**Background**

Small car parks, taxi ranks and workshops want to charge cars in one or two hours, but have only an ordinary three-phase supply. They need an outdoor pedestal DC charger with one charging gun for GB/T vehicles. Drivers use it unattended, and a local electrician looks after it. We expect to sell 2,000 a year.

**Goals**

- Deliver at least 25 kW to batteries of 250 to 900 V.
- Start a session with a contactless card, show its state, meter it and report it over the mobile network.
- Give at least 4.5 m of cable outside the charger. When stowed, the cable clears the ground by 50 mm.
- Keep everything the driver handles between 0.6 and 1.3 m above the ground.
- Let one electrician exchange the power electronics on site within 30 minutes, without taking the charger down.
- Cost no more than EUR 2,800 to make.

**Constraints**

- Supply: 400 V, 50 Hz, three phases with neutral and earth, through a buried 5 x 16 mm² cable of 26 mm diameter. It is protected at 63 A; the fault current is up to 10 kA.
- Foundation: four M12 anchors on a 300 mm square. The cable duct comes up 95 mm behind the square's middle.
- Fixed parts stay within 600 x 600 mm, centred on the anchors. Only the gun, its cable and the cable's support may stand out, on one side.
- Height: at most 1.5 m, so that drivers see over it.
- No single lift during installation exceeds 50 kg.
- A person may lean on any point of the front with 300 N.
- Outdoor use from -20 to 45 °C, in sun and rain; IP54.
- Vehicle connector to GB/T 20234.3, locked while charging.

---

**1. What the brief means in watts, amps and newtons**

I design for 30 kW, 200 to 1,000 V and 100 A, in air of -25 to 50 °C. At 95% efficiency the loss is about 1.5 kW. The mains current is 31,500 / (1.73 x 400) = 46 A, within the 63 A feeder.

I allow 42 kg for the cabinet, 13 kg for the charging cable and 1 kg for the gun, about 550 N hanging in all. Leaning on the front's edge, 240 mm from the middle, twists the support with 300 x 0.24 = 72 N m.

**2. A cabinet hung on a post, not a full-height cabinet**

A full-height cabinet would add 650 mm of walls: 0.96 m² of 1.5 mm steel, or 11 kg. That makes 53 kg in one lift, over the limit. I split the charger into a pedestal and a cabinet 480 x 650 x 260 mm, whose top is at 1,300 mm.

The column is a 2 mm channel closed by a back plate into a 180 x 140 mm box. Left open and free to twist, the channel would see 118 MPa and turn about 40° per metre. The box sees under 1 MPa. At the hatch, which opens the box locally, leaning bends it with 277 N m on about 29 cm³, under 10 MPa, and the twist adds some 7 MPa.

Four ears drop into slots of a 3 mm hanging plate. The centre of mass is 132 mm in front of it, so the upper pair is pulled with 550 x 132 / 330 = 220 N. A person leaning low at one corner can raise one upper ear to about 310 N. Two screws above the upper ears stop the cabinet from being lifted off.

**3. The power module leaves downward**

The module is 499 mm long over handles and guide posts. As a drawer to the front it would need a cabinet at least 530 mm deep. With the 25 mm gap and the 140 mm column that makes 695 mm, beyond the 600 mm allowed.

I stand it upright in a rear bay instead. Between the cabinet's floor and the base cover there are 573 mm, 74 more than it needs. The electrician swings the charging cable's first loop, which hangs below the bay, out of the way, removes the filter cover and four M5 screws, presses a spring catch aside and draws the module down. Floating sockets and guide posts make the connections, so no wire is touched.

The switchgear has the front bay, 102 mm deep, behind the door.

**4. Getting rid of 1.5 kW without letting rain in**

A sealed cabinet has 1.2 m² of surface. At 6 W/m²K it would run some 200 K above the air, so outside air must pass through. A rise of 15 K takes 1,500 / (1.1 x 1,005 x 15) = 0.09 m³/s, about 330 m³/h.

Air enters through a filter in the floor, passes the module's three fans and leaves through two 92 mm fans in the side walls. The outlet blades rise inward, so water runs out. A partition keeps this stream from the switchgear, which gets filtered air from a small fan of its own.

The door overlaps a rain lip that sinks 2.5 mm into 8 mm of foam, a squeeze of 31%. I take the foam's force as 0.25 N per mm. Over 2.0 m of lip that is 500 N, half of it at the lock.

**5. The buried cable ends in the column**

A stiff 26 mm cable cannot be led round into a cabinet that is being hung. It ends at terminals behind a hatch, and a flexible tail goes on to the cabinet. These terminals are always live, so hatch, cap and tail entry are all gasketed. The tail crosses the module's exhaust and is a 90 °C type.

**6. The 100 A path**

The DC bars are 20 x 3 mm copper: 100 / 60 = 1.7 A/mm². Beside the largest hole, 10.5 mm, this rises to 3.5, over a few millimetres where another conductor lies against the bar. The plus side has a fuse, the minus side a shunt, and each its own sealed contactor. The breaker is rated for 10 kA.

**7. Five metres of heavy cable**

From gland to gun there are 4.95 m. In one loop, the 3.8 m beyond the first support would reach the ground from a hook 1 m up. I hang two turns, each in its own cradle, so the lower can be taken out without the upper.

The hook is a 40 x 4 mm strip of S355. All 130 N at 64 mm from the bend gives 8.3 N m, or 78 MPa. Its stem is half as wide above the lower cradle; there the upper turn's 100 N gives 46 MPa.

**8. A gun that connects in the right order**

The pin ends stand at different depths: earth 6 mm behind the face, CC2 9, DC metal 12.5, auxiliary supply 17, signals 21 and CC1 30. Earth makes first and CC1 last. A tube on the contact retainer laps each DC tower by 9 mm to lengthen the path to the low-voltage pins. A solenoid pin blocks the latch lever and stays put without current.

**9. Processes for 2,000 a year**

- The cost aim settles coated carbon steel instead of stainless for the housing.
- Most sheet parts are laser-cut and bent, and the outlet and filter covers are turret-punched, so changes need no press tools.
- The door is the main exception. Its rounded corners would otherwise mean welding and grinding 8,000 corners a year, so it is drawn in one stroke.
- Holster, gun shells, head and retainer are injection moulded. Their bores, ribs and seal seats need draft and even walls.
- The latch lever is die-cast zinc, with hook and thumb button in one piece.
- Contacts are turned and silvered; flat gaskets are die-cut foam.
- Heat sinks are sawn from one extrusion.

**10. Bought parts**

Breaker, contactors, arrester, meter, supplies, fuses, fans, screen, card reader, aerial, lock, stop button, glands, drawer connectors, solenoid, semiconductors and capacitors.

**11. Order of assembly**

1. Press the nuts into the open sheets; weld and coat pedestal, shell and door.
2. Build the module: sinks, magnetics, boards, end panels, lid.
3. Fit sockets, rails, bars and boards, and wire the rear bay while it is open.
4. Close the gland plate and outlets; fit module and filter.
5. Build the gun on its cable; pot the contacts nose down.
6. On site, anchor the pedestal, hang the cabinet and lock it with its two screws, connect tail and gun cable, fit the guards, close hatch and cap, then hang and wire the door.

**12. Check against the brief**

| Target | Verdict |
|---|---|
| 25 kW, 250 to 900 V | To be tested; designed for 30 kW, 200 to 1,000 V |
| 63 A feeder, 10 kA | Current met: 46 A, or 48 A with the auxiliaries; breaker rated 10 kA, fault to be tested |
| Card, display, meter, mobile report | Fitted; to be tested |
| 4.5 m of cable | Met: 4.95 m |
| Stowed cable 50 mm off the ground | To be tested; laid out for about 120 mm |
| Controls at 0.6 to 1.3 m | Met for gun, stop button, card and screen: 737 to 1,117 mm; the cable is lifted from its cradles at about 1.0 m, but its loops hang lower |
| Exchange in 30 minutes | To be tested |
| Anchors and duct | Met: four 14 mm holes on a 300 mm square, and a 110 mm duct hole 95 mm behind its middle |
| 600 x 600 mm | Fixed parts met with the door shut: at most 264 mm from the middle. Cable missed: besides the one side, it stands out about 250 mm at the front |
| Height 1.5 m | Met: 1,300 mm |
| Lifts of 50 kg | To be weighed; cabinet estimated at 42 kg |
| 300 N on the front | Column met by calculation: about 17 MPa at the hatch, where its steel yields at 235; foot, cabinet and door to be tested |
| -20 to 45 °C, IP54 | To be tested |
| GB/T 20234.3, locking | To be tested; pin depths to be checked against the standard's sheet |
| EUR 2,800 | Not costed; served by carbon steel, few press tools and bought switchgear |

The coil stands out almost 300 mm in front of the door's face, beside the cabinet. Before release the hook must be moved and the cable hung anew, with every loop between the front and back edges of the 600 mm square; a trial must show that no loop is bent tighter than the cable allows. The model doesn't have this change yet: it still shows the hook and the cable in their present places.

Weak spots still open before release:
- The output blocking diodes may reach about 130 °C in air of 50 °C, an estimate to be tested; if that exceeds their data sheet's limit, they need a larger heat sink.
- The transformers' own leakage sets the resonance, so the first ones must be measured, and the gap between their windings corrected if it is off.

design.py (build123d, millimetres) builds the pieces and their assembly, and ends with product, the parts list, where each made piece names the folder of its shop programs. Its other words: bodies: what moves as one, the first standing still; joins: how the copies of a body hold; joints: a tree, each at 0 in the pose drawn; stops: copies that meet at the end of a range; loops: pins that close a linkage; followers: pushed along until they touch; springs: their two ends; order: each copy with the way it comes from, and how far; show: about six seconds of the product at work; stands: false if it is held, hung or bolted down; mounted: what a wall, door or bench holds; along: threaded on before the wire is fixed; carries: the load of its use; yearly: how many are made in a year; spec: the ratings, loads, sizes and flows of such a product; drives: what moves each axis; tools: tool points with their payload; harnesses: wires and cables with their ends, holds and runs, cut to length. Part 1 of 7:

FILE: design.py
"""Pedestal DC charger for electric vehicles: 30 kW, 200 to 1000 V, 100 A, one GB/T gun."""
import functools
import math

from build123d import *


# ---------------------------------------------------------------- stock and standard parts
T = 1.5  # cabinet sheet; every sheet is bent at an inner radius of its thickness
CLEAR = {3: 3.4, 4: 4.5, 5: 5.5, 6: 6.6, 8: 8.4}  # clearance holes, ISO 273
CLINCH = {3: (4.2, 6.3, 1.5), 4: (5.4, 7.9, 2), 5: (6.4, 8.7, 2), 6: (8.7, 11, 4), 8: (10.5, 12.7, 5.5)}  # shank, body, height
STANDOFF_D = {3: 4.2, 4: 7.1, 6: 8.7}
WELD_HEAD = (18, 2.5)  # DIN 34817 M8
BUTTON_HEAD = {3: (5.7, 1.65, 2), 4: (7.6, 2.2, 2.5), 5: (9.5, 2.75, 3), 6: (10.5, 3.3, 4)}  # ISO 7380: head, height, key
PAN_HEAD = {2.9: (5.5, 2.4), 3: (5.6, 2.4), 4: (8, 3.1), 5: (9.5, 3.7), 6: (12, 4.6)}  # ISO 7045, ISO 7049
HEXAGON = {4: (7, 2.8, 3.2), 6: (10, 4, 5.2), 8: (13, 5.3, 6.8)}  # ISO 4017, ISO 4032: flats, head, nut
WASHER = (8.4, 18, 2)  # DIN 6796 M8, pressed flat
PLAIN_WASHER = (8.4, 16, 1.6)  # ISO 7089 M8, steel or nylon
DISC_SPRING_OD, DISC_SPRING_ID, DISC_SPRING_T, DISC_SPRING_L0, DISC_SPRING_H0 = 16, 8.2, 0.6, 1.05, 0.45  # DIN 2093 B 16, unloaded
STAY_DISCS, STAY_STACK = 3, 2.2  # of these on the door stay, and the height that its shoulder screw leaves them
CLAMP_DISC = (3.2, 8, 0.4, 0.45)  # DIN 2093: bore, outside, thickness, fitted height; free 0.6
LOCK_NUT_H = {4: 5, 6: 7}  # ISO 10511, ISO 7040
LOCK_WASHER = {4: (4.3, 9, 1), 6: (6.4, 14, 1.5)}  # DIN 6796, pressed flat
CAM_WASHER = (4.1, 14, 1)  # NF E 25-511, pressed flat
CLINCH_KNURL = 0.15  # what a nut's knurl bites into a copper bar
LUG_GAP = 1.2  # room for the tongue of a ring lug; none is left for those under the bar bolts
FOAM_T, FOAM_SET = 1.5, 1  # flat foam gaskets, free and squeezed
SPACER = {3: (3.1, 6, FOAM_SET), 4: (4.1, 8, FOAM_SET)}  # DIN 988; they lie in a gasket's holes and set its squeeze
SPACER_PLAY = 0.2
THICK_FOAM_T, THICK_FOAM_SET = 3, 2  # on the welded column, whose faces are less true
RELIEF = 2  # width of a bend relief

# ---------------------------------------------------------------- pedestal
BASE_W, BASE_H = 480, 80
BASE_D, BASE_Y = 400, 260  # depth, and its middle behind the door's face
LABEL_HOLES = [(x, z) for x in (-211, -131) for z in (30, 70)]  # rivet holes for a rating plate
LABEL_HOLE_D = 3.2
FOOT_W, FOOT_D, FOOT_T = 380, 394, 8
ANCHOR_PITCH, ANCHOR_HOLE, DUCT_HOLE = 300, 14, 110  # four M12 anchors and the supply's duct
RIB_T, RIB_H, RIB_L, RIB_LUG, RIB_SCREW = 4, 68, 396, 42, 28
COLUMN_W, COLUMN_T = 180, 2
COLUMN_D, COLUMN_Y, COLUMN_TOP = 140, 285, 1290  # depth, front face and top
COVER_W, COVER_H, COVER_Z = 174, 260, 490
COVER_SCREWS = [(x, COVER_Z + z) for z in (-120, 0, 120) for x in (-78, 78)]
HATCH_W, HATCH_H, HATCH_R = 136, 224, 6  # opening behind the cover
COVER_T, COVER_GASKET_W, COVER_GASKET_EYE = 2, 6, 13  # a narrow gasket and a stiff cover, which six screws close all round
CAP_H, CAP_D, CAP_SCREW_Z, CAP_PAD = 22, COLUMN_D + 12, 12, (COLUMN_W - 1, COLUMN_D + 6)
NOTCH_W, NOTCH_LIP, NOTCH_WEB, NOTCH_BITE = 56, (4, 1.5), 2.5, 0.4  # notch for the input gland; its grommet's lips, web and squeeze
RUNG_H, RUNG_Y, RUNG_ZS = 30, 126, (410, 530, 645, 1120)  # the supply is fastened to these, through the hatch and the top
RUNG_EARTH_X, EARTH_D = 58, 7.3  # the stud at which the pedestal is bonded to the supply's PE, with 16 mm2
FEED_BLOCK, FEED_PITCH = (98, 50, 36), 16  # behind the hatch the buried cable ends straight, and the cabinet's flexible tail begins
CLIP_W, CLIP_WALL, CLIP_TAB, CLIP_BITE = 12, 2.5, (8, 1.2), 0.4  # DIN 3016; its screw stands so far out on a tab so thick

# ---------------------------------------------------------------- cabinet: x from its middle, y from the door's face, z from its underside
CAB_W, CAB_H, CAB_R, CAB_Z = 480, 650, 35, 650
CAB_D = 260
MID = CAB_H / 2
DOOR_D, DOOR_EDGE = 23.5, 6
INSET = 3  # the door stands proud of the shell all round
SHELL_W, SHELL_H, SHELL_R = CAB_W - 2 * INSET, CAB_H - 2 * INSET, CAB_R - INSET
SIDE = SHELL_W / 2
FRAME_Y, PARTITION_Y, BACK_Y = 28, 132, CAB_D - T  # front faces
LIP_W, LIP_H, LIP_R, LIP_Y, LIP_SEAM = 427, 597, 20, 7, 0.4  # rain lip
GASKET_W, GASKET_T = 12, 8  # the lip sinks 2.5 into it
FLOOR_W = 390
HINGE_X, HINGE_Y, HINGE_ZS = -232.5, 17, (100, 520)  # concealed lift-off hinges
LUG_T, LUG_EYE, HINGE_D, HINGE_SPIGOT, PIN_L, BARREL_D, BARREL_L = 8, 11, 8, 7, 16, 12, 24
HINGE_BACKING = (22, 40, 100)  # angle behind each lug: its legs on frame and wall, and its length
PIN_D, PIN_SPIGOT, PIN_COLLAR = 6, 5, 2  # pins of stay and lock
PIN_PLAY, SHORT_PIN_L, BARREL_EDGE, HINGE_WASHER = 0.2, 12, 0.5, (8.2, 11.5, 1.5)
PARTITION_FLANGE = 14  # spot-welded to the walls
DOOR_SWING = 115
STAY_AT, STAY_Z, STAY_L, STAY_W, STAY_T = (-110, 54), 34, 240, 20, 3  # door stay: pivot, top of its bracket, arm
STAY_BRACKET, STAY_SHOULDER = (80, 4, 20), (8, 10)  # width, thickness and reach behind the pivot; diameter and length
TRACK_Y, TRACK_Z, TRACK_T, TRACK_SLOT = 20, 42, 2, 6.6  # the slotted angle on the door in which the stay's pin runs
LOCK_Y, LOCK_Z, LOCK_D, LOCK_FLATS, LOCK_L = 52, MID, 19, 16, 32  # cam lock in the right wall
LOCK_BACKING = (22, 44, 80)  # angle behind it: its legs on frame and wall, and its length
CAM_T, CAM_SQUARE, CAM_ARM = 3, 7, 5
CAM_REACH, CAM_MOUTH, CAM_R, CAM_DWELL, CAM_RAMP = 34, 39, 43, 22, 55  # radii of its hook, and the angles at which dwell and ramp end
KEEPER_T, KEEPER_H, KEEPER_X, STRIKER_DIP = STAY_T, 24, 196, 16
STRIKER_R = CAM_REACH - (PIN_D - PIN_PLAY) / 2
STRIKER_Y, STRIKER_Z = LOCK_Y - STRIKER_R * math.cos(math.radians(STRIKER_DIP)), LOCK_Z - STRIKER_R * math.sin(math.radians(STRIKER_DIP))
AERIAL_Z, STOP_Z, FITTING_OUT = 550, 102, 24
FITTING_Y = 84  # aerial, holster, stop button and gland stand in one plane
AERIAL_D, AERIAL_THREAD = 22, 12
STOP_HEAD, STOP_NECK, STOP_THREAD, STOP_TRAVEL = 30, 20, 22, 4  # IEC 60947-5-1, hole 22.3
GLAND_X, GLAND_M, CABLE_D = 130, 50, 40
INLET_X, INLET_Z, INLET_M, SUPPLY_D = -50, 595, 40, 26  # the supply comes in from the column
GLAND_PLAY, INLET_FLATS, GLAND_DOME = 0.3, 45, 5.5  # a gland's dome is so much less than its flats
PLATE_Z, PLATE, PLATE_OPENING, PLATE_PITCH, PLATE_COLUMNS = 590, (402, 106), (378, 82), (78, 94), 6  # gland plate in the back; below it lie the module's sockets
PLATE_Y = CAB_D + FOAM_SET
CLEAT_Z, CLEAT_W, CLEAT_H, CLEAT_T, CLEAT_FOOT = 50, 96, 50, 3, 18  # anchors the charging cable above its gland
SADDLE_PITCH, SADDLE_H, SADDLE_WALL, SADDLE_SEAT, SADDLE_BITE = 60, 30, 5, 32, 0.6  # its bore is so much less than the cable
HOLSTER_Z, HOLSTER_W, HOLSTER_R, HOLSTER_FLANGE, HOLSTER_OUT, HOLSTER_D = 220, 88, 11, 9, 22, 71
HOLSTER_PITCH, HOLSTER_IN, HOLSTER_WALL = 66, 20, 3
HOLSTER_SLEEVE = (5.5, 7.5, FOAM_SET + HOLSTER_WALL)  # takes the screw's force and limits the gasket's squeeze
HOOK_Y, HOOK_W, HOOK_T = 154, 40, 4  # cable hook: its arm lies behind the gun, its stem inside the coil
COIL_X, TURN_ZS, TURN_SKEWS = 68, (297, 363), (-2, -2)  # the coil's two turns: from the wall, their heights, and the angles at which they cross the hook
CRADLE_D, CRADLE_T, CRADLE_W, CRADLE_LIP = CABLE_D + 1, 2, HOOK_W / 2, 4  # each turn lies in a cradle of its own
CRADLE_R = CRADLE_D / 2 + CRADLE_T
HOOK_BOLTS = [(HOOK_Y, 213), (HOOK_Y, 231)]
BACKING_T, BACKING_LEG, BACKING_Z = 3, 40, (180, 270)  # angle behind the hook
SWITCH_AT, SWITCH_TRAVEL = (175, 608), 4  # door switch
BAY_FAN, BAY_FAN_T, BAY_FAN_AT, BAY_FAN_SILL = 40, 28, (-174, 28.5), 14  # blows filtered air through the front bay
BAY_SLOT, BAY_SLOT_PITCH, BAY_SLOTS, BAY_SLOTS_AT = (4, 20), 6.5, 18, (130, 623)  # where that air leaves for the exhaust fans

HANGER_W, HANGER_T, HANGER_Z, HANGER_FLANGE = 320, 3, (90, 534.5), 24  # hanging plate
HANGER_BOLTS = [(x, z) for z in (140, 310, 480) for x in (-60, 60)]
EAR_X, EAR_ZS, EAR_T, EAR_NECK, EAR_DROP, EAR_HEEL, EAR_TOP = 130, (126, 456), 3, 24, 10, 12, 53
BACK_BRACE, BACK_BRACE_T = (468, 20), 2  # angles under the ears, from wall to wall: length and leg
THEFT_Y, THEFT_L = 270, 25  # the screws whose tips stand just over the upper ears and keep them from lifting
EAR_LIFT, EAR_MOUTH = 16, 13  # the ears go in so much higher, where their slots are so wide, and are led down to the middle
LIFT_POINTS, LIFT_NUT = [(-185, 150), (185, 150)], (18, 11, 19)  # M8 for two eye bolts, in the roof over the centre of mass

EXHAUST_FAN, FAN_T, EXHAUST_RISE, GUARD_WIRE = 92, 38, 42, 1.6  # the fan stands above the outlet's middle
FAN_PITCH = {40: 32, 80: 71.5, 92: 82.5}
OUTLET_Y, OUTLET_Z, OUTLET_W, OUTLET_H, OUTLET_R = 196, 485, 122, 250, 6  # one in each side wall
OUTLET_OPENING, OUTLET_PITCH, OUTLET_ROWS = (102, 220), (112, 78), 4
BLADE_W, BLADE_L, BLADE_PITCH, BLADES, BLADE_RISE = 84, 12, 15, 12, 45  # lanced inward and upward, so that rain runs out
FAN_BOX, FAN_BOX_FLANGE, FAN_BOX_PITCH = (100, 188, 34), 14, (64, 203)
OUTLET_MAT, MAT_POST_L, MAT_POST_DROP = (97, 185, 5), 20, 75
SLOT_W, SLOT_PITCH, REAR_SLOTS = 7.5, 10, 28  # air slots of the power module
INTAKE_W, INTAKE_Y = 348, 159.5  # opening in the floor, from there to the back
FILTER_W, FILTER_D, FILTER_T, FILTER_Y = 324, 99, 10, 209
FILTER_COVER_W, FILTER_COVER_Y, FILTER_GRIP = 388, 148, FILTER_T
FILTER_STRAP, FILTER_STRAP_PITCH = (316, 6), 62  # two, from clip to clip
FILTER_SCREWS = [(x, y) for x in (-184, 184) for y in (170, 245)]
INTAKE_SLOT, INTAKE_PITCH, INTAKE_COUNT, FILTER_COVER_R = (36, 5), (40, 8), (8, 11), 4

# ---------------------------------------------------------------- door
FASCIA_W, FASCIA_H, FASCIA_R, FASCIA_Z = 240, 360, 30, 380
FASCIA_T, TAPE_T = 3, 0.6  # on a foam tape that seals it and lets it grow in the sun
WINDOW_W, WINDOW_H, WINDOW_R, WINDOW_Z = 210, 148, 1.5, 411
SCREEN_W, SCREEN_H, SCREEN_RISE = 164, 107, 2
SCREEN_STUDS = [(x, z) for x in (-90, 90) for z in (-84, 84)]
SCREEN_FLANGE = (228, 184, 3)
GLASS_T, GLASS_ROOM = 2, 0.4  # the touch glass is bonded flush into its bezel
LAMP_W, LAMP_H, LAMP_PITCH, LAMP_Z = 19, 10.5, 37, 530
LAMP_BOARD, LAMP_POSTS, LAMP_POST_L, LAMP_HEADER_X = (130, 30), [(-58, 0), (58, 0)], 12, -48
READER_Z, READER_WINDOW, READER_POST_L = 260, (70, 50), 8
READER_POSTS = [(x, z) for x in (-42, 42) for z in (-26, 26)]
DOOR_EARTH = (-138, 130)
STIFFENER_X, STIFFENER = 179, (40, 12, 556)  # channels inside the door, beside hinges and lock; they stand on the stay's track
DOOR_BRACE, DOOR_BRACE_Z = (40, 10), 578  # hat section between them: crown and brims
HINGE_DOUBLER, DOUBLER_T = (19, 11, 130), 2  # angle in the door's edge at each hinge: its legs on skin and rim, and its length
DOOR_TIES = {"lamps": (-105, 530, 90), "top": (-140, 450, 0), "middle": (-140, 315, 0), "hinge": (-140, 260, 0), "reader": (-80, 275, 0)}  # x, z, turn

# ---------------------------------------------------------------- front bay, all of it
POLE = 17.8  # one module on the rail
RAIL_L, RAIL_H, RAIL_X, RAIL_ZS, RAIL_SCREW = 270, 7.5, -75, (520, 365), 128  # IEC 60715 hat rail 35 x 7.5
ROW_MODULES, END_STOP_W = 13, 6
ROW_X = RAIL_X - ROW_MODULES * POLE / 2
DEVICE_H, SHOULDER, NOSE_H, MOUTH_UP, MOUTH_DEEP = 86, 44, 45, 24, 10  # DIN 43880
CAGE_Y, CAGE_SEAT = 36.5, RAIL_H + MOUTH_UP + 12  # terminal screws
TERMINAL_Y = PARTITION_Y - RAIL_H - MOUTH_UP
CAGE_MOUTH = 8  # takes 25 mm2
COMB_POLES, COMB_BODY, COMB_FORK = 9, (18, 17), (12, 6, 1.5)  # comb busbar: its body's height and depth; a fork's width, slot and thickness
MINUS_X, PLUS_X = GLAND_X - 33, GLAND_X + 33
DC_XS = (MINUS_X, PLUS_X)
POST_D, POST_FLATS, POST_H, POST_ZS = 40, 36, 40, (485, 400, 220)
BAR_W, BAR_T, BAR_PITCH, BAR_STEP, INPUT_PITCH = 20, 3, 76, 20, 34  # 60 mm2 for 100 A
BAR_Y = PARTITION_Y - POST_H
FUSE_PITCH, FUSE_Z = POST_ZS[0] - POST_ZS[1], (POST_ZS[0] + POST_ZS[1]) / 2
SHUNT_H, SENSE_Y = 12, 25.5
TAP_FUSE, TAP_TONGUE = (12, 11, 55), 0.8  # diameter, and its ends from the bolt
FUSED_BOLTS = {1: 135, 9: 255, 11: 215}  # the bar bolts that have one under their washer, and its direction
RELAY_Z, RELAY_D, RELAY_POLES, RELAY_EAR, RELAY_FOOT = 310, 54, 28, 24, 5  # DC contactors
RELAY_H = POST_H + BAR_STEP
RELAY_SCREWS = [(x + s * RELAY_EAR, RELAY_Z + s * RELAY_EAR) for x in DC_XS for s in (-1, 1)]
BLEED_RELAY, BLEED_RELAY_AT, BLEED_POLES, BLEED_FOOT = (30, 40, 42), (GLAND_X, 550), 18, 2  # empties the module's output through the resistor
BLEED_RESISTOR, BLEED_RESISTOR_AT = (60, 30, 14), (15, 608)  # 2.2 kohm: from 60 uF and 500 V to 60 V in 0.3 s
BLEED_RELAY_HOLES, BLEED_RESISTOR_HOLES = [(0, -27), (0, 27)], [(-36, 0), (36, 0)]
DUCTS = {"board": (160, 25, 60, (-50, 276), 0), "side": (360, 15, 30, (208, 345), 90)}  # slotted ducts: length, width, height, middle, turn
DUCT_WALL, DUCT_SLOT, DUCT_PITCH, DUCT_STUD_IN = 1.3, 10, 20, 20
GUARD_T, DC_SKIRT, AC_SKIRT = 2, 20, 42
DC_GUARD, DC_GUARD_Z, DC_PILLAR_L, LOCK_NOTCH = (140, 434), 367, 80, (10, 44)
DC_PILLARS = [(GLAND_X + x, z) for x in (-60, 60) for z in (250, 442)]
AC_GUARD, AC_GUARD_AT, AC_PILLAR_L = (266, 270), (RAIL_X - 2, 437), 55
AC_PILLARS = [(RAIL_X + x, z) for x, z in ((-124, 442), (124, 442), (-45, 310), (85, 310))]
ARRESTER_EARTH = (-135, 615)
TIE_H = 7
FRONT_TIES = {**{f"earth {k + 1}": (-221, 500 - 120 * k, 0) for k in range(4)}, "module earth": (-186, 150, 0), "door": (-205, 230, 0),
              "meter 1": (55, 315, 0), "meter 2": (55, 405, 0), "switch": (210, 570, 0), "safety": (110, 150, 90), "bleed": (68, 545, 0), "earth 5": (-165, 78, 90)}  # x, z, turn
REAR_TIES = {"mains 1": (-150, 360, 0), "mains 2": (-128, 470, 0), "lower": (45, 290, 0), "upper": (45, 430, 0),
             "left 1": (0, 520, 90), "left 2": (-100, 540, 90), "right": (105, 525, 90)}
BOARD_T = 1.6
CONTROL_BOARD, CONTROL_AT, CONTROL_POST_L = (200, 150), (-75, 170), 12
CONTROL_POSTS = [(x, z) for x in (-94, -36, 36, 94) for z in (-69, 69)] + [(-94, 0), (94, -18)]
HEADERS = {"supplies": ("J1", (-18, 66), 0), "AC coil": ("J2", (-65, 66), 0), "meter": ("J3", (14, 66), 0), "DC coils": ("J4", (52, 67), 0),
           "rear bay": ("J5", (76, 67), 0), "safety": ("J6", (52, -66), 0), "aerial": ("J7", (80, -66), 0), "gun": ("J8", (7, -66), 0), "gun supply": ("J14", (-21, -64.5), 0),
           "door": ("J9", (-91, 24), 90), "bay fan": ("J13", (-93, -42), 90), "insulation": ("J10", (92, 13), -90)}  # of the control board: reference, place, turn
EARTH_BAR, EARTH_AT, EARTH_POST_L = (170, 16, 6), (-60, 48), 16
EARTH_FEET, EARTH_TAPS = (-75, 75), (-50, -25, 0, 25, 50)
EARTH_FACE = EARTH_POST_L - T + EARTH_BAR[2]
GROMMETS = {"supply": (32, SUPPLY_D), "mains": (25, 18), "core": (18, 11.6), "signal": (18, 6), "gun": (7, 3.6)}  # hole, and the bore of its skin as stretched round the cable
MAINS_GROMMET, SIGNAL_GROMMET, CORE_GROMMET_Z = (-164, 262), (45, 225), 595

# ---------------------------------------------------------------- power module, lying on the bench: y from its front panel, z from its underside
MODULE_W, MODULE_L, MODULE_H, CASE_T = 300, 440, 88, 1
BAY_PLAY, BAY_Z, BAY_FLANGE = 0.8, 48, 16
RAIL_WINDOW, RAIL_WINDOWS = (56, 80), 4
CATCH_W, CATCH_T, CATCH_LAP, CATCH_FOOT = 26, 0.8, 3.5, (176.5, 194)  # keeps the module from dropping when its screws are out
CATCH_SCREW_X, CATCH_PITCH, CATCH_HEAD_HOLE = 187, 15, 9
MODULE_Y = BACK_Y - T - BAY_PLAY
PANEL_W, PANEL_EARS, PANEL_FLANGE, LID_LIP = 293, 340, 17, 12
MODULE_SCREWS = [(x, z) for x in (-161, 161) for z in (20, 68)]
CASE_SCREW_XS, CASE_SCREW_IN = (-48, 48), 10.5
CASE_SCREW_YS = (CASE_SCREW_IN - T, MODULE_L - CASE_SCREW_IN)
MODULE_FAN, MODULE_FAN_XS = 80, (-96, 0, 96)
HANDLE_XS, HANDLE_PITCH, HANDLE_H, HANDLE_D = (-48, 48), 56, 26, 8
POWER_BOARD_W, POWER_BOARD_Y, POWER_BOARD_T, POWER_POST_L = 143, (48, 422), 2, 8
PFC_X, LLC_X = -73.5, 73.5  # middles of the two boards
DECK = POWER_POST_L + POWER_BOARD_T
PFC_POSTS = [(x, y) for x in (-66, 66) for y in (54, 128, 248, 416)]  # their screws are earthed, and stand 7 from the sinks on the mains side
LLC_POSTS = [(x, y) for x in (-66, 66) for y in (52, 196, 254, 416)]
LINER, LINER_Y, LINER_HOLE = (292, 378, 0.5), 233, 6  # film between the live parts and the case
WALL_LINER_H = 80
HEADER_Y, FAN_LEAD_X, LINK_HEADER_X = 55, 20, 34  # fan and link headers along the boards' front edge
FAN_HEADERS = [x + FAN_LEAD_X - middle for x, middle in zip(MODULE_FAN_XS, (PFC_X, LLC_X, LLC_X))]
LINK_NETS = [("+24V", "red", 1.3), ("GND", "black", 1.3), ("PFC_TX", "grey", 0.01), ("PFC_RX", "blue", 0.01), ("PFC_READY", "white", 0.01)]
LANES = (-46, 0, 46)
SINK_L, SINK_W, SINK_H, SINK_BASE, FIN_T, FINS = 100, 32, 72, 6, 1.3, 16
SINK_FACE, SINK_FOOT, SINK_RELIEF = -11, 10, (2.5, 3)  # its flat face from the lane's middle; its foot stands back from the legs
SHORT_FIN, SHORT_FINS = 7, 9  # above the semiconductors
SINK_SCREWS, SINK_TAP = [(6, -45), (6, 45)], 8
STATIONS, CLAMP_SCREW, CLAMP_Z, CLAMP_BAR = (-38, -12, 12, 38), 25, 17.1, (92, 10, 2)
PAD, PAD_Z, CLAMP_SLEEVE = (103, 32, 0.5), 16.7, (3.2, 6, 4.5)  # 7 or more of varnished creepage from a semiconductor to its sink and screws
CHIP, CHIP_LIFT, CHIP_LEG, CHIP_PITCH = (5, 15.9, 21), 5, 2.4, 5.45  # TO-247
PFC_SINKS = [(x + SINK_FACE, 188) for x in LANES]  # one a phase
BRIDGE_SINKS = [(x + SINK_FACE, 112) for x in LANES[1:]]  # one a full bridge
BLOCKING_SINK = (SINK_FACE + 2, 320)  # nearer to the neighbour whose potential it shares
RECTIFIER_SINKS = [(x + SINK_FACE, BLOCKING_SINK[1]) for x in LANES[::2]]
LINK_CAP, LINK_CAPS = (35, 70), [(x, y) for x in (-42, -5, 32) for y in (79, 116)]
OUTPUT_CAP, OUTPUT_CAPS = (30, 60), [(-52, 390), (52, 390)]
CAP_PINS, SNAP_PIN, TERMINAL_PITCH, LEG_HOLE, LEAD_PLAY = [(-5, 0), (5, 0)], 1.7, 7.5, 1.6, 0.3
RING_OD, RING_ID, RING_W, RING_BUILD, RING_BOW = 57, 26, 27, 4, 0.5  # boost choke; the stiff wire bows off the flat sides of its ring
RING_Z = RING_OD / 2 + RING_BUILD - 0.5  # its middle above the base
CHOKES, CHOKE_BASE = [(x, 283) for x in LANES], (44, 40, 2)
LEAD_D, LEAD_L, LEAD_DOWN = 2.5, 16.8, 4
CHOKE_LEADS = [(s * (RING_W / 2 + RING_BOW + RING_BUILD + LEAD_D / 2), s * 10) for s in (-1, 1)]
FILTER_CHOKE_AT = (0, 380)
FILTER_CHOKE_PINS = [(x, y) for x in (-16, 0, 16) for y in (-16, 16)]
E_L, E_H, E_W, E_LEG, E_WINDOW, E_DEEP = 74, 35, 32, 22, 52, 25  # ferrite E core; it stands on an outer leg
CORE_GAP = 1  # between the middle legs: 200 uH, whose current lets the bridge switch at zero voltage
BOBBIN_PLAY, BOBBIN_WALL, CHAMBER_WALL, CHAMBER_GAP = 0.3, 1.5, 1.9, 6  # the gap between primary and secondary sets the leakage, 13 uH, which is the resonant inductance
COIL_BUILD, RIM_BUILD, RESIN_BUILD, CROSSOVER_D = 10.4, 10.9, 13, 3.2  # copper, flanges and resin end so far outside the bobbin's tube
COIL_H = 2 * (E_DEEP - BOBBIN_PLAY - BOBBIN_WALL)
SECONDARY_H = COIL_H / 2 - CHAMBER_GAP
TRANSFORMER_X, TRANSFORMER_Y = 34, 226  # two, their primaries face each other
TRANSFORMER_LEADS = [(x, s * y) for x, y in ((-25.5, 18), (25.5, 5)) for s in (-1, 1)]  # primary and secondary, each over 8 from the core
TRANSFORMER_BASE, PIN_BOSS, CROSSOVER_RIB = (58, 70, 1.5), 7, 9
COIL_Z = TRANSFORMER_BASE[2] + E_L / 2
STRAP_X, STRAP_YS, STRAP, TERMINAL_H = 13, (78, 106), (40, 12, 2), 10  # 24 mm2 for 40 A at 800 V
PLUG_W, PLUG_H, PLUG_Y, PLUG_L, PLUG_FOOT_W = 84, 22, 408, 36, 70
PLUG_FLANGE, PLUG_SCREW = (112, 6), 50  # screwed to the module's rear panel, which takes the push; the sockets' ears are as wide
GUIDE_X, GUIDE_D, GUIDE_PLAY, GUIDE_L, GUIDE_NOSE, GUIDE_FUNNEL = 35, 8, 0.2, 27, (6, 3), 2  # two posts catch a socket 4.5 off, and centre it before a pin arrives
AC_PINS = [*[(x, 0, 5, 14) for x in (-24, -8, 8)], (24, 0, 5, 17)]  # across, up, diameter, length: L1, L2, L3, and PE, which closes first
DC_PINS = [(-22, 0, 8, 14), (22, 0, 8, 14), *[(x, z, 1.5, 10) for x in (-3, 3) for z in (-3, 3)]]  # the signals close last
TAIL_Y = PLUG_Y + 7
AC_TAILS, DC_TAILS = [(pin[0], TAIL_Y) for pin in AC_PINS], [(x, TAIL_Y) for x in (-29, -20, 20, 29)]
SIGNAL_TAILS, SIGNAL_TAIL_D = [(x, TAIL_Y + y) for x in (-1.5, 1.5) for y in (-1.5, 1.5)], 0.8
SOCKET_Y, SOCKET_Z = MODULE_Y - DECK - PLUG_H / 2, BAY_Z + PLUG_Y + PLUG_L + 1.5  # the module seats on its panel before the plugs bottom
SOCKET_L, SOCKET_EAR, SOCKET_LEAD_IN = 30, (6, 10), 0.6
SOCKET_FLOAT = 1
BRIDGE_W, BRIDGE_T = 270, 2
BRIDGE_Z = SOCKET_Z + SOCKET_EAR[0] - BRIDGE_T  # the ears lie on top, and are screwed from above

# ---------------------------------------------------------------- gun: x from the tip of its nose, z from its axis
GUN_X, GUN_PULL = 220, 100
NOSE_D, NOSE_L = 65, 56  # GB/T 20234.3
SHROUD_BORE, SHROUD_DEEP, HEAD_L, HEAD_WALL = 60, 42, 66, 2.5
HEAD_FLANGE, HEAD_FLANGE_X, HEAD_FLAT, HEAD_PLAY, HEAD_CORD = 68, (60, 63.5), 32.5, 0.1, 2
DC_CONTACTS, PE_CONTACT = [(17, 0), (-17, 0)], (0, -21)  # GB/T 20234.3: looking into the face with the latch up, S+, DC+ and A+ are on the left
SIGNAL_CONTACTS = {"S+": (12, 19), "S-": (-12, 19), "CC1": (0, 10), "CC2": (0, 23), "A+": (14.25, -19.5), "A-": (-14.25, -19.5)}
FACE_BORE, KEY_Z, KEY_DRAFT, KEY_PLAY = {"dc": 25.4, "pe": 15.6, "signal": 10.3}, 30.1, 0.4, 0.2  # bores for the inlet's sleeves; a flat on top sets the gun's roll
# y on either side, z and diameter of the blind holes that core out the lumps between the bores
FACE_CORES = [(0, -7.3, 9), (0, 1, 5), (21.5, 16.8, 6.5), (22.7, -16, 5.5), (7.8, 26.5, 4.3), (8.1, -13.4, 4.3), (9.6, -26.5, 4.3)]
SMALL_CONTACTS = {"CC2 contact": (9, ["CC2"]), "Auxiliary contact": (17, ["A+", "A-"]), "Signal contact": (21, ["S+", "S-"]), "CC1 contact": (30, ["CC1"])}  # tip and nets
CONTACT = {"dc": (12, 16, 14, 10, 12.5, 84), "pe": (6, 12, 10, 7, 6, 80), "signal": (3, 6.5, 4.5, 2.8, None, 75)}  # pin, collar, barrel, bore; tip and end along x
BARREL_SLEEVE = 0.8  # wall of the heat-shrink on the DC barrels
PIN_CAP_L, PEG_D, PEG_L, PEG_PLAY, PEG_HOLE = 2.5, 3, 4, 0.15, 6  # insulating tips of the DC pins, bonded with epoxy
COLLAR_L, RETAINER_T, RETAINER_D = 3, 3, 62
BARRIER = (18.2, 21.6, 12)  # a tube of the retainer round each DC tower: bore, outside, length; 29 of creepage and 21 through air to any other contact
CUP, POTTING_T, CUP_DRAFT = (57.4, 60.4, 8.5), 8, 0.3  # the retainer's rim, and the resin in it that buries the small contacts' joints
POTTED_D = {"A+": 4.2, "A-": 4.2, "S+": 2.4, "S-": 2.4, "CC1": 2.4, "CC2": 2.4}  # the cores that come out of the resin
TOWER, CONTACT_CORD = {"dc": 17.4, "pe": 11.4, "signal": 7.6}, 1.5  # each tower has an O-ring in its end
SQUEEZED, GROOVE = 0.8, 1.4  # an O-ring's room, in cords
SEAL_LEAD = 1  # each groove opens to its ring's free size over this length, at 17 degrees (ISO 3601-2)
SEAL_FLOOR = HEAD_L - COLLAR_L - SEAL_LEAD - GROOVE * CONTACT_CORD
PROBE, PROBE_Z = (9, 3, 2.5), CONTACT["dc"][2] / 2 + BARREL_SLEEVE
RETAINER_SCREWS, PILOT_DEEP = [(0, -6), (-21, 15), (21, 15)], 7
KNEE_X, KNEE_R, KNEE_D, TAIL_ANGLE = 103, 38, 62, 45  # where the nose's axis meets the tail's
TAIL_SEAM, TAIL_END, TAIL_D = 125, 158, 56  # along the tail from the knee
GUN_D, GUN_WALL, WAIST_X, WAIST_R = 74, 2.8, (70, 82), 16
GRIP_W, GRIP_EDGE, DRAFT, FACE_DRAFT, ROOT_R = 32, 7, 1.5, 0.3, 0.7
GRIP = [(NOSE_L - 12, 41, 8), (196, 41, 16), (289, -52, 25), (266.5, -88, 25), (219, -71, 20), (171, -27.5, 1), (158, -40, 8), (105, 8, 5), (NOSE_L - 12, 8, 8)]  # x, z, radius
GRIP_HOLE = [(149, -4, 13), (166, 15.5, 14), (205, 6, 24), (258, -55, 13), (240, -73, 13)]
TIE_AT = (TAIL_SEAM - 7, 30.5)
BAR_CORE = [(171, -25.5), (203, -51.5)]  # cores the handle's lower bar
SIDE_LINES, SIDE_LINE_X = (3, -15, -20), (112, 160)  # styling grooves
SPIGOT_D, SPIGOT_L, SEAL_L, SEAL_FREE, COLLET_L = 50, 13, 8, 8.5, 9  # M50 x 1.5 for the tail cap
COLLET_D, COLLET_PLAY, COLLET_TAPER, SEAL_D, TOOTH_W, TOOTH_L = 47, 1.2, 0.6, 44, 4, 2  # the clamp passes the cap's thread
COLLET_BITE, COLLET_FLUTES, SEAL_BITE = (1.6, 1), 12, 0.8  # with the cap home their bores are so much less than the cable
NECK_D, NIPPLE_FLANGE, NIPPLE_KEY, NIPPLE_PLAY = 45, 50, 3, 0.15  # the shells close round the nipple's neck
CUFF_D, CUFF_L = 50.2, 3  # the shells end in a cuff, which the tail cap binds
RIB_W, TAIL_RIBS, HANDLE_RIBS, RIB_SHORT = 1.5, (78, 102), [(237, -18), (252, -34)], 2.2  # the handle's ribs stop short of the seam, so that water drains
GATE_POST_D, GATE_RELIEF = 3.6, 0.6
GUN_SCREWS, GUN_SCREW_SEAT = [(145, -12), (115, -42), (116, 21.5), (222, 0), (266, -62)], 3
TRUNK_SCREWS, GRIP_SCREWS, PILOT_STEP = GUN_SCREWS[:2], GUN_SCREWS[2:], 6  # the trunk's tall bosses have stepped pilots and longer screws
SCREW_SEAL, SCREW_SEAL_ROOM = (3, 1), 5.3  # O-rings between the trunk's bosses
PIVOT, PIVOT_D, PIVOT_L, LEVER_T, LEVER_SWING = (115, 32), 4, 26, 8, 3
HOOK_X, HOOK_Z = (26.5, 33), 33
HOOK_WINDOW = LEVER_T + 4  # wider than the roll that the key leaves
LEDGE_X = GUN_X + HOOK_X[1] + 0.8 - SIDE  # the holster's ledge, from the wall; the hook drops behind it with play
SLOT_END, LEVER_END, LEVER_STOP = 102, 185, 25.9  # end of the lever's slot; back and foot of the tab that lands on the spring's seat
BUTTON_X, BUTTON_W, BUTTON_TOP = (168, 211), 16, 47.5
LEVER_WALL, LEVER_PARTING, BUTTON_NOSE, PIVOT_PLAY = 2, 37, 28, 0.2  # the die parts along the lever's back and the button's rim
BUTTON_RIM = [(193, LEVER_PARTING), (202, BUTTON_NOSE)]
LEVER_CORES = [(36, 72, 39), (74, 83, 37.3), (85, 110, 35), (120, 132, 35), (142, 152, 35), (160, 168, 35), (171, 181.5, 42)]  # from, to and roof
SPRING_X, SPRING_Z, SPRING_D, SPRING_L, SPRING_FREE, SPRING_WIRE, SPRING_COILS = 178, 17, 7, 15, 20, 0.8, 8
SOLENOID, SOLENOID_AT, LOCK_STROKE = (20, 12, 11), (139, 12.5), 4
BOLT_D, BOLT_PLAY = 4, 0.5  # the solenoid's pin slides under the lever's toe
RELEASE_X, RELEASE_D = 157, 5  # with no power, a screwdriver through the rear shell levers that pin back
MICRO, MICRO_AT = (12.8, 5.8, 6.5), (135, 23.75)
PLUNGER_X, PLUNGER_UP, PLUNGER_TRAVEL = 2, 2.2, 2  # the lever's stop leaves the plunger 0.8 of its travel, and its lobe 1 off the case
# the middle of the wall that parts the wet latch from the sealed room of the cores: x, z, radius
BULKHEAD, BULKHEAD_T, WEB_T = [(NOSE_L, 34.3), (71, 34.3, 4), (83.5, 30.3, 4), (101.5, 17.8, 4), (119.7, 11, 4), (119.7, 4.5, 4), (128.5, -4.3, 4), (153.6, -4.3)], 2.6, 2
TAIL_WEB = 65.5  # along the tail; it parts that room from the handle
LEVER_FLOOR, LEAD_HOLE_X, LEAD_HOLE_Z = BULKHEAD[0][1] + BULKHEAD_T / 2, 135.5, BULKHEAD[-1][1]
GROMMET_SQUEEZE, GROMMET_RIM, GROMMET_PINCH = 0.8, 1.2, 0.2  # on its neck's diameter; each rim stands off the bulkhead, and grips it
SEAM_LIP, SEAM_PLAY = 1.5, 0.1  # stepped seam of the wet rooms
CORD_D, CORD_GROOVE, CORD_TONGUE = 1.5, (1.4, 1.6), (1.2, 0.6)  # round the sealed room a tongue squeezes a sponge cord by a third: width and depth
HEAD_SEAL_X = (HEAD_FLANGE_X[1] + HEAD_L + HEAD_PLAY) / 2
SEAM_CORDS = {  # in the middle of the walls, from the head's O-ring and the grommet, on which they butt, down to the tail's drain
    "Bulkhead cord": [(HEAD_SEAL_X + 0.6, BULKHEAD[0][1]), *BULKHEAD[1:-1], (LEAD_HOLE_X - 3, LEAD_HOLE_Z)],
    "Tail cord": [(LEAD_HOLE_X + 3, LEAD_HOLE_Z), (*BULKHEAD[-1], 1.5), (155.3, -10.5, 14), (172.2, -23.4, 1.5), (169.3, -26.4, 1.5), (205.3, -64.5)],
    "Belly cord": [(HEAD_SEAL_X, -33.9), (HEAD_SEAL_X, -35.6, 1.2), (WAIST_X[0], -35.6, 14.6), (WAIST_X[1], -29.6, 17.4), (90.6, -29.6, 8.4), (163.1, -98.2)]}
DRAINS, DRAIN = [(154.5, -1.4, 0), (257, -82, 90), (166.2, -100.8, TAIL_ANGLE)], (8, 3)  # x, z, direction; length and width

# ---------------------------------------------------------------- frames
BASE = Pos(0, BASE_Y, 0)
COLUMN = Pos(0, COLUMN_Y, 0)
CAB = Pos(0, 0, CAB_Z)
UPRIGHT = Rot(90, 0, 0)  # what is drawn lying on a bench faces the front
MODULE = CAB * Pos(0, MODULE_Y, BAY_Z) * UPRIGHT
PFC, LLC = MODULE * Pos(PFC_X, 0, DECK), MODULE * Pos(LLC_X, 0, DECK)
GUN = CAB * Pos(GUN_X, FITTING_Y, HOLSTER_Z)
TAIL = Pos(KNEE_X, 0, 0) * Rot(0, TAIL_ANGLE, 0)  # in the gun: x runs down the tail
RIGHT, LEFT, REAR, FRONT, UP, DOWN = (1, 0, 0), (-1, 0, 0), (0, 1, 0), (0, -1, 0), (0, 0, 1), (0, 0, -1)
CUT = Mode.SUBTRACT


# ---------------------------------------------------------------- features
def across(axis, at=0):
    """The sketch plane square to an axis. Its coordinates are y, z for X; x, z for Y; x, y for Z."""
    return {"X": Plane.YZ.offset(at), "Y": Plane.XZ.offset(-at), "Z": Plane.XY.offset(at)}[axis]


def outline(corners):
    """A face with straight sides through corners (u, v) or (u, v, radius)."""
    ends, edges = [], []
    for k, corner in enumerate(corners):
        here, radius = Vector(*corner[:2]), corner[2] if len(corner) > 2 else 0
        back, ahead = ((Vector(*corners[i % len(corners)][:2]) - here).normalized() for i in (k - 1, k + 1))
        half = math.radians(back.get_angle(ahead)) / 2
        ends.append([here + way * (radius / math.tan(half)) for way in (back, ahead)])
        if radius:
            crown = here + (back + ahead).normalized() * (radius / math.sin(half) - radius)
            edges.append(Edge.make_three_point_arc(ends[-1][0], crown, ends[-1][1]))
    edges += [Edge.make_line(a[1], b[0]) for a, b in zip(ends, ends[1:] + ends[:1]) if (a[1] - b[0]).length > 1e-6]
    face = Face(Wire(edges))
    return face if face.normal_at().Z > 0 else -face


def folded(path, t, radius=None):
    """The section of a sheet that lies to the left of path and is bent at each corner."""
    radius, near, far = radius or t, [], []
    points = [Vector(*p) for p in path]
    ways = [(b - a).normalized() for a, b in zip(points, points[1:])]
    for point, a, b in zip(points, ways[:1] + ways, ways + ways[-1:]):
        other = point + Vector(-a.Y - b.Y, a.X + b.X) * (t / (1 + a.dot(b)))
        turn = a.cross(b).Z
        radii = (0, 0) if abs(turn) < 1e-9 else (radius + t, radius) if turn > 0 else (radius, radius + t)
        near.append((point.X, point.Y, radii[0]))
        far.append((other.X, other.Y, radii[1]))
    return outline(near + far[::-1])


def strip(path, w):
    """A face so wide along a line through corners (u, v, radius)."""
    points, sides = [Vector(*corner[:2]) for corner in path], {1: [], -1: []}
    ways = [(b - a).normalized() for a, b in zip(points, points[1:])]
    for corner, point, a, b in zip(path, points, ways[:1] + ways, ways + ways[-1:]):
        for s, side in sides.items():
            edge = point + Vector(-a.Y - b.Y, a.X + b.X) * (s * w / 2 / (1 + a.dot(b)))
            side.append((edge.X, edge.Y, *[radius - s * math.copysign(w / 2, a.cross(b).Z) for radius in corner[2:]]))
    return outline(sides[-1] + sides[1][::-1])


def oblong(w, h, radius=0, at=(0, 0)):
    return outline([(at[0] + u * w / 2, at[1] + v * h / 2, radius) for u, v in ((-1, -1), (1, -1), (1, 1), (-1, 1))])


def symmetric(corners):
    """An outline from its right half."""
    return outline([*corners, *[(-c[0], *c[1:]) for c in corners[::-1]]])


def hexagon(flats):
    return outline([(flats / math.sqrt(3) * math.cos(k * math.pi / 3), flats / math.sqrt(3) * math.sin(k * math.pi / 3)) for k in range(6)])


def grid(u_pitch, v_pitch, at=(0, 0)):
    return [(at[0] + u * u_pitch / 2, at[1] + v * v_pitch / 2) for u in (-1, 1) for v in (-1, 1)]


def spread(places, spots):
    return [(x + u, y + v) for x, y in places for u, v in spots]


def about(size, middle=0):
    return middle - size / 2, middle + size / 2


def prism(sketch, axis, span, mode=Mode.ADD, taper=0):
    """Extrudes a sketch along an axis, from span[0] to span[1]."""
    way = Vector({"X": RIGHT, "Y": REAR, "Z": UP}[axis]) * math.copysign(1, span[1] - span[0])
    faces = [across(axis, span[0]) * face for face in sketch.faces()]
    faces, length = [f if f.normal_at().dot(way) > 0 else -f for f in faces], abs(span[1] - span[0])
    if taper:  # drafted upright, so that its sides stay planes and cones
        seat = Plane(faces[0]).location
        drafted = Solid.extrude_taper(seat.inverse() * faces[0], (0, 0, length), taper)
        add(seat * (drafted if drafted.center().Z > 0 else drafted.mirror(Plane.XY)), mode=mode)
    else:
        extrude(faces, amount=length, dir=way, mode=mode)


def block(x, y, z, mode=Mode.ADD):
    with Locations((sum(x) / 2, sum(y) / 2, sum(z) / 2)):
        Box(abs(x[1] - x[0]), abs(y[1] - y[0]), abs(z[1] - z[0]), mode=mode)


def rods(axis, spots, d, span, mode=Mode.ADD, end_d=None):
    """Cylinders along an axis; with end_d, cones that have that diameter at span[1]."""
    with Locations(*[across(axis, sum(span) / 2).location * Pos(*spot) for spot in spots]):
        if end_d is None:
            Cylinder(d / 2, abs(span[1] - span[0]), mode=mode)
        else:
            low, high = (d, end_d) if (span[1] > span[0]) != (axis == "Y") else (end_d, d)
            Cone(low / 2, high / 2, abs(span[1] - span[0]), mode=mode)


def holes(axis, spots, d, span, end_d=None):
    rods(axis, spots, d, span, CUT, end_d)


def turned(profile, axis="Z", mode=Mode.ADD):
    """Revolves corners (along the axis, diameter) or (along, diameter, corner radius)."""
    if axis == "X":
        revolve(Plane.XZ * outline([(c[0], -c[1] / 2, *c[2:]) for c in profile]), Axis.X, mode=mode)
    else:
        revolve(Plane.XZ * outline([(c[1] / 2, c[0], *c[2:]) for c in profile]), Axis.Z, mode=mode)


def air_slots(d):
    """Two columns of slots that fill a circle."""
    rows = int((d - 12) / SLOT_PITCH) + 1
    with BuildSketch(mode=Mode.PRIVATE) as slots:
        for k in range(rows):
            v = (k - (rows - 1) / 2) * SLOT_PITCH
            length = round(math.sqrt(d * d / 4 - v * v)) - 2
            with Locations((-length / 2 - 1.5, v), (length / 2 + 1.5, v)):
                SlotOverall(length, SLOT_W)
    return slots.sketch


def pan(w, d, h, t):
    """A sheet at z = h with its edges folded down to z = 0; the corners close to 0.2."""
    bend = 2 * t
    prism(folded([(w / 2, 0), (w / 2, h), (-w / 2, h), (-w / 2, 0)], t), "Y", about(d - 2 * bend))
    prism(folded([(d / 2, 0), (d / 2, h), (-d / 2, h), (-d / 2, 0)], t), "X", about(w - 2 * bend))
    for s in (-1, 1):
        block((s * w / 2, s * (w / 2 - t)), about(d - 2 * t - 0.4), (0, h - bend - 0.5))
        block(about(w), (s * d / 2, s * (d / 2 - t)), (0, h - bend - 0.5))


def polar(radius, angle):
    return radius * math.cos(math.radians(angle)), radius * math.sin(math.radians(angle))


ORIGIN = [(0, 0)]


# ---------------------------------------------------------------- standard parts
@functools.cache
def make_button_screw(d, length):
    head, high, key = BUTTON_HEAD[d]
    with BuildPart() as screw:
        turned([(-length, 0), (-length, d), (0, d), (0, head), (0.6 * high, head, 0.6 * high), (high, 0.45 * head), (high, 0)])
        prism(hexagon(key), "Z", (0.35 * high, high), CUT)
    return screw.part


@functools.cache
def make_pan_screw(d, length):
    head, high = PAN_HEAD[d]
    with BuildPart() as screw:
        turned([(-length, 0), (-length, d), (0, d), (0, head), (high, head, 0.55 * high), (high, 0)])
        block(about(d), about(d / 5), (high / 2, high), CUT)
        block(about(d / 5), about(d), (high / 2, high), CUT)
    return screw.part


@functools.cache
def make_bolt(d, length):
    with BuildPart() as bolt:
        prism(hexagon(HEXAGON[d][0]), "Z", (0, HEXAGON[d][1]))
        rods("Z", ORIGIN, d, (-length, 0))
    return bolt.part


@functools.cache
def make_nut(d, flats=None, high=None):
    flats, high = flats or HEXAGON[d][0], high or HEXAGON[d][2]
    with BuildPart() as nut:
        prism(hexagon(flats), "Z", (0, high))
        holes("Z", ORIGIN, d, (0, high))
    return nut.part


@functools.cache
def make_ring(bore, outside, t):
    """A washer or a sleeve."""
    with BuildPart() as washer:
        turned([(0, bore), (0, outside), (t, outside), (t, bore)])
    return washer.part


def make_o_ring(bore, cord):
    with BuildPart() as seal:
        Torus((bore + cord) / 2, cord / 2)
    return seal.part


def make_lock_nut(d):
    flats, _, high = HEXAGON[d]
    with BuildPart() as nut:
        prism(hexagon(flats), "Z", (0, high))
        rods("Z", ORIGIN, flats - 0.5, (high, LOCK_NUT_H[d]), end_d=0.8 * flats)
        holes("Z", ORIGIN, d, (0, LOCK_NUT_H[d]))
    return nut.part


def make_disc_spring_disc():
    with BuildPart() as disc:
        with BuildSketch(Plane.XZ):  # the cone's section; T is measured upright, so that L0 = H0 + T
            Polygon((DISC_SPRING_OD / 2, 0), (DISC_SPRING_OD / 2, DISC_SPRING_T), (DISC_SPRING_ID / 2, DISC_SPRING_L0), (DISC_SPRING_ID / 2, DISC_SPRING_H0), align=None)
            fillet(vertices(), 0.12 * DISC_SPRING_T)
        revolve(axis=Axis.Z)
    return disc.part


def make_clamp_spring():
    bore, outside, t, high = CLAMP_DISC
    with BuildPart() as spring:
        turned([(high - t, bore), (0, outside - 0.6), (0, outside), (t, outside), (high, bore + 0.8), (high, bore)])
    return spring.part

def make_shoulder_screw():  # ISO 7379, M6
    d, length = STAY_SHOULDER
    with BuildPart() as screw:
        turned([(-11, 0), (-11, 6), (0, 6), (0, d), (length, d), (length, 13), (length + 5.5, 13, 0.6), (length + 5.5, 0)])
        prism(hexagon(4), "Z", (length + 2.2, length + 5.5), CUT)
    return screw.part


@functools.cache
def make_clinch_nut(d, knurl=0):
    shank, body, high = CLINCH[d]
    with BuildPart() as nut:
        turned([(-0.9, d), (-0.9, shank + knurl), (0, shank + knurl), (0, body), (high, body), (high, d)])
    return nut.part


@functools.cache
def make_standoff(d, length):
    with BuildPart() as standoff:
        turned([(0, d), (0, STANDOFF_D[d]), (length, STANDOFF_D[d]), (length, d)])
    return standoff.part


@functools.cache
def make_stud(d, length):
    with BuildPart() as stud:
        rods("Z", ORIGIN, d, (0, length))
    return stud.part


def make_weld_bolt(d, length):
    """DIN 34817; its head is projection-welded to the back of a sheet."""
    with BuildPart() as bolt:
        turned([(-WELD_HEAD[1], 0), (-WELD_HEAD[1], WELD_HEAD[0], 0.5), (0, WELD_HEAD[0]), (0, d), (length, d), (length, 0)])
    return bolt.part


def make_lifting_nut():
    """Closed at its foot; its collar stands in the roof, whose outer face is z = 0."""
    d, collar, length = LIFT_NUT
    with BuildPart() as nut:
        turned([(-length, 0), (-length, d, 1), (-T, d), (-T, collar), (0, collar), (0, 8), (3 - length, 8), (3 - length, 0)])
    return nut.part


def make_blanking_screw():
    with BuildPart() as screw:
        turned([(-10, 0), (-10, 8), (0, 8), (0, 16), (2.5, 16, 2), (2.5, 0)])
        block(about(10), about(1.6), (1.2, 2.5), CUT)
    return screw.part


# ---------------------------------------------------------------- pedestal
COLUMN_ON_BASE = (0, COLUMN_Y + COLUMN_D / 2 - BASE_Y)
RIB_Z = FOOT_T + RIB_H / 2
FEED_X = INLET_X + SUPPLY_D / 2 + CLIP_WALL + CLIP_TAB[0] + FEED_PITCH  # its left screw takes the same hole of a rung as the supply's clip
FEED_POLES = [(k - 2.5) * FEED_PITCH for k in range(6)]  # L1, L2, L3, N, and two bridged poles for PE
SITE_EARTH_X = FEED_X + FEED_POLES[-1]
CLIPPED = {"Supply clip": (INLET_X, SUPPLY_D), "Earth clip": (SITE_EARTH_X, EARTH_D)}  # place and size of each cable
CLIP_SCREWS = [(x + d / 2 + CLIP_WALL + CLIP_TAB[0], RUNG_ZS[0]) for x, d in CLIPPED.values()]
FEED_SCREWS = [(x, RUNG_ZS[1]) for x in about(2 * FEED_PITCH, FEED_X)]
NOTCH_H = COLUMN_TOP - CAB_Z - INLET_Z
BASE_SCREWS = [(s * (COLUMN_W / 2 + RIB_SCREW), RIB_Z) for s in (-1, 1)]  # at the back


def make_foot_plate():
    with BuildPart() as plate:
        with BuildSketch():
            RectangleRounded(FOOT_W, FOOT_D, 10)
            with GridLocations(ANCHOR_PITCH, ANCHOR_PITCH, 2, 2):
                Circle(ANCHOR_HOLE / 2, mode=CUT)
            with Locations(COLUMN_ON_BASE):
                Circle(DUCT_HOLE / 2, mode=CUT)
        extrude(amount=FOOT_T)
    return plate.part


def make_foot_rib():
    with BuildPart() as rib:
        prism(folded([(RIB_LUG, RIB_L / 2), (0, RIB_L / 2), (0, -RIB_L / 2), (RIB_LUG, -RIB_L / 2)], RIB_T), "Z", about(RIB_H))
        holes("Y", [(RIB_SCREW, 0)], 4, about(RIB_L))  # M4
    return rib.part


def make_column():
    with BuildPart() as column:
        depth = COLUMN_D - COLUMN_T
        prism(folded([(-COLUMN_W / 2, depth), (-COLUMN_W / 2, 0), (COLUMN_W / 2, 0), (COLUMN_W / 2, depth)], COLUMN_T), "Z", (FOOT_T, COLUMN_TOP))
        with BuildSketch(across("Y")):
            with Locations((0, COVER_Z)):
                RectangleRounded(HATCH_W, HATCH_H, HATCH_R)
            with Locations((INLET_X, COLUMN_TOP)):  # notch for the input gland
                SlotCenterToCenter(2 * NOTCH_H, NOTCH_W, rotation=90)
            with Locations(COVER_SCREWS):
                Circle(CLINCH[3][0] / 2)
            with Locations([(x, CAB_Z + z) for x, z in HANGER_BOLTS]):
                Circle(CLINCH[6][0] / 2)
        extrude(amount=-COLUMN_T, mode=CUT)
        holes("X", [(COLUMN_D / 2, COLUMN_TOP - CAP_SCREW_Z)], CLINCH[4][0], about(COLUMN_W))
    return column.part


def make_column_back():
    with BuildPart() as back:
        block(about(COLUMN_W), (0, COLUMN_T), (FOOT_T, COLUMN_TOP))
    return back.part


def make_cable_rung():
    with BuildPart() as rung:
        with BuildSketch(across("Y")):
            Rectangle(COLUMN_W - 2 * COLUMN_T - 0.1, RUNG_H)
            with Locations((INLET_X, 0)), GridLocations(16, 0, 2, 1):
                SlotOverall(RUNG_H / 2, 4, rotation=90, mode=CUT)
            with Locations([(x, 0) for x, _ in CLIP_SCREWS + FEED_SCREWS[1:]]):
                Circle(CLINCH[5][0] / 2, mode=CUT)
            with Locations((RUNG_EARTH_X, 0)):
                Circle(6 / 2, mode=CUT)
        extrude(amount=-COLUMN_T)
    return rung.part


def make_cable_clip(d):
    """A rubber-lined band round the cable; its screw draws both ends together."""
    (reach, t), axis = CLIP_TAB, d / 2 + CLIP_WALL
    with BuildPart() as clip:
        rods("Y", [(0, axis)], 2 * axis - 0.2, about(CLIP_W))
        block((0, axis + reach), about(CLIP_W), (0, t))
        rods("Z", [(axis + reach, 0)], CLIP_W, (0, t))
        holes("Y", [(0, axis)], d - CLIP_BITE, about(CLIP_W))
        holes("Z", [(axis + reach, 0)], CLEAR[5], (0, t))
    return clip.part


def make_feed_block():
    (w, h, deep), screws = FEED_BLOCK, [(x - FEED_X, 0) for x, _ in FEED_SCREWS]
    with BuildPart() as terminals:
        prism(oblong(w, h, 2), "Z", (0, deep))
        holes("Z", [(x, y) for x in FEED_POLES for y in about(h - 20)], 7, (deep - 6, deep))  # over the clamping screws
        holes("Z", screws, CLEAR[5], (0, deep))
        holes("Z", screws, 11, (5, deep))
    return terminals.part


def make_column_cap():
    """Its skirts shed the rain on all four sides; the origin lies at their lower edge"""
    with BuildPart() as cap:
        pan(COLUMN_W + 2 * T, CAP_D, CAP_H, T)
        holes("X", [(0, CAP_H - T - THICK_FOAM_SET - CAP_SCREW_Z)], CLEAR[4], about(COLUMN_W + 2 * T))
    return cap.part
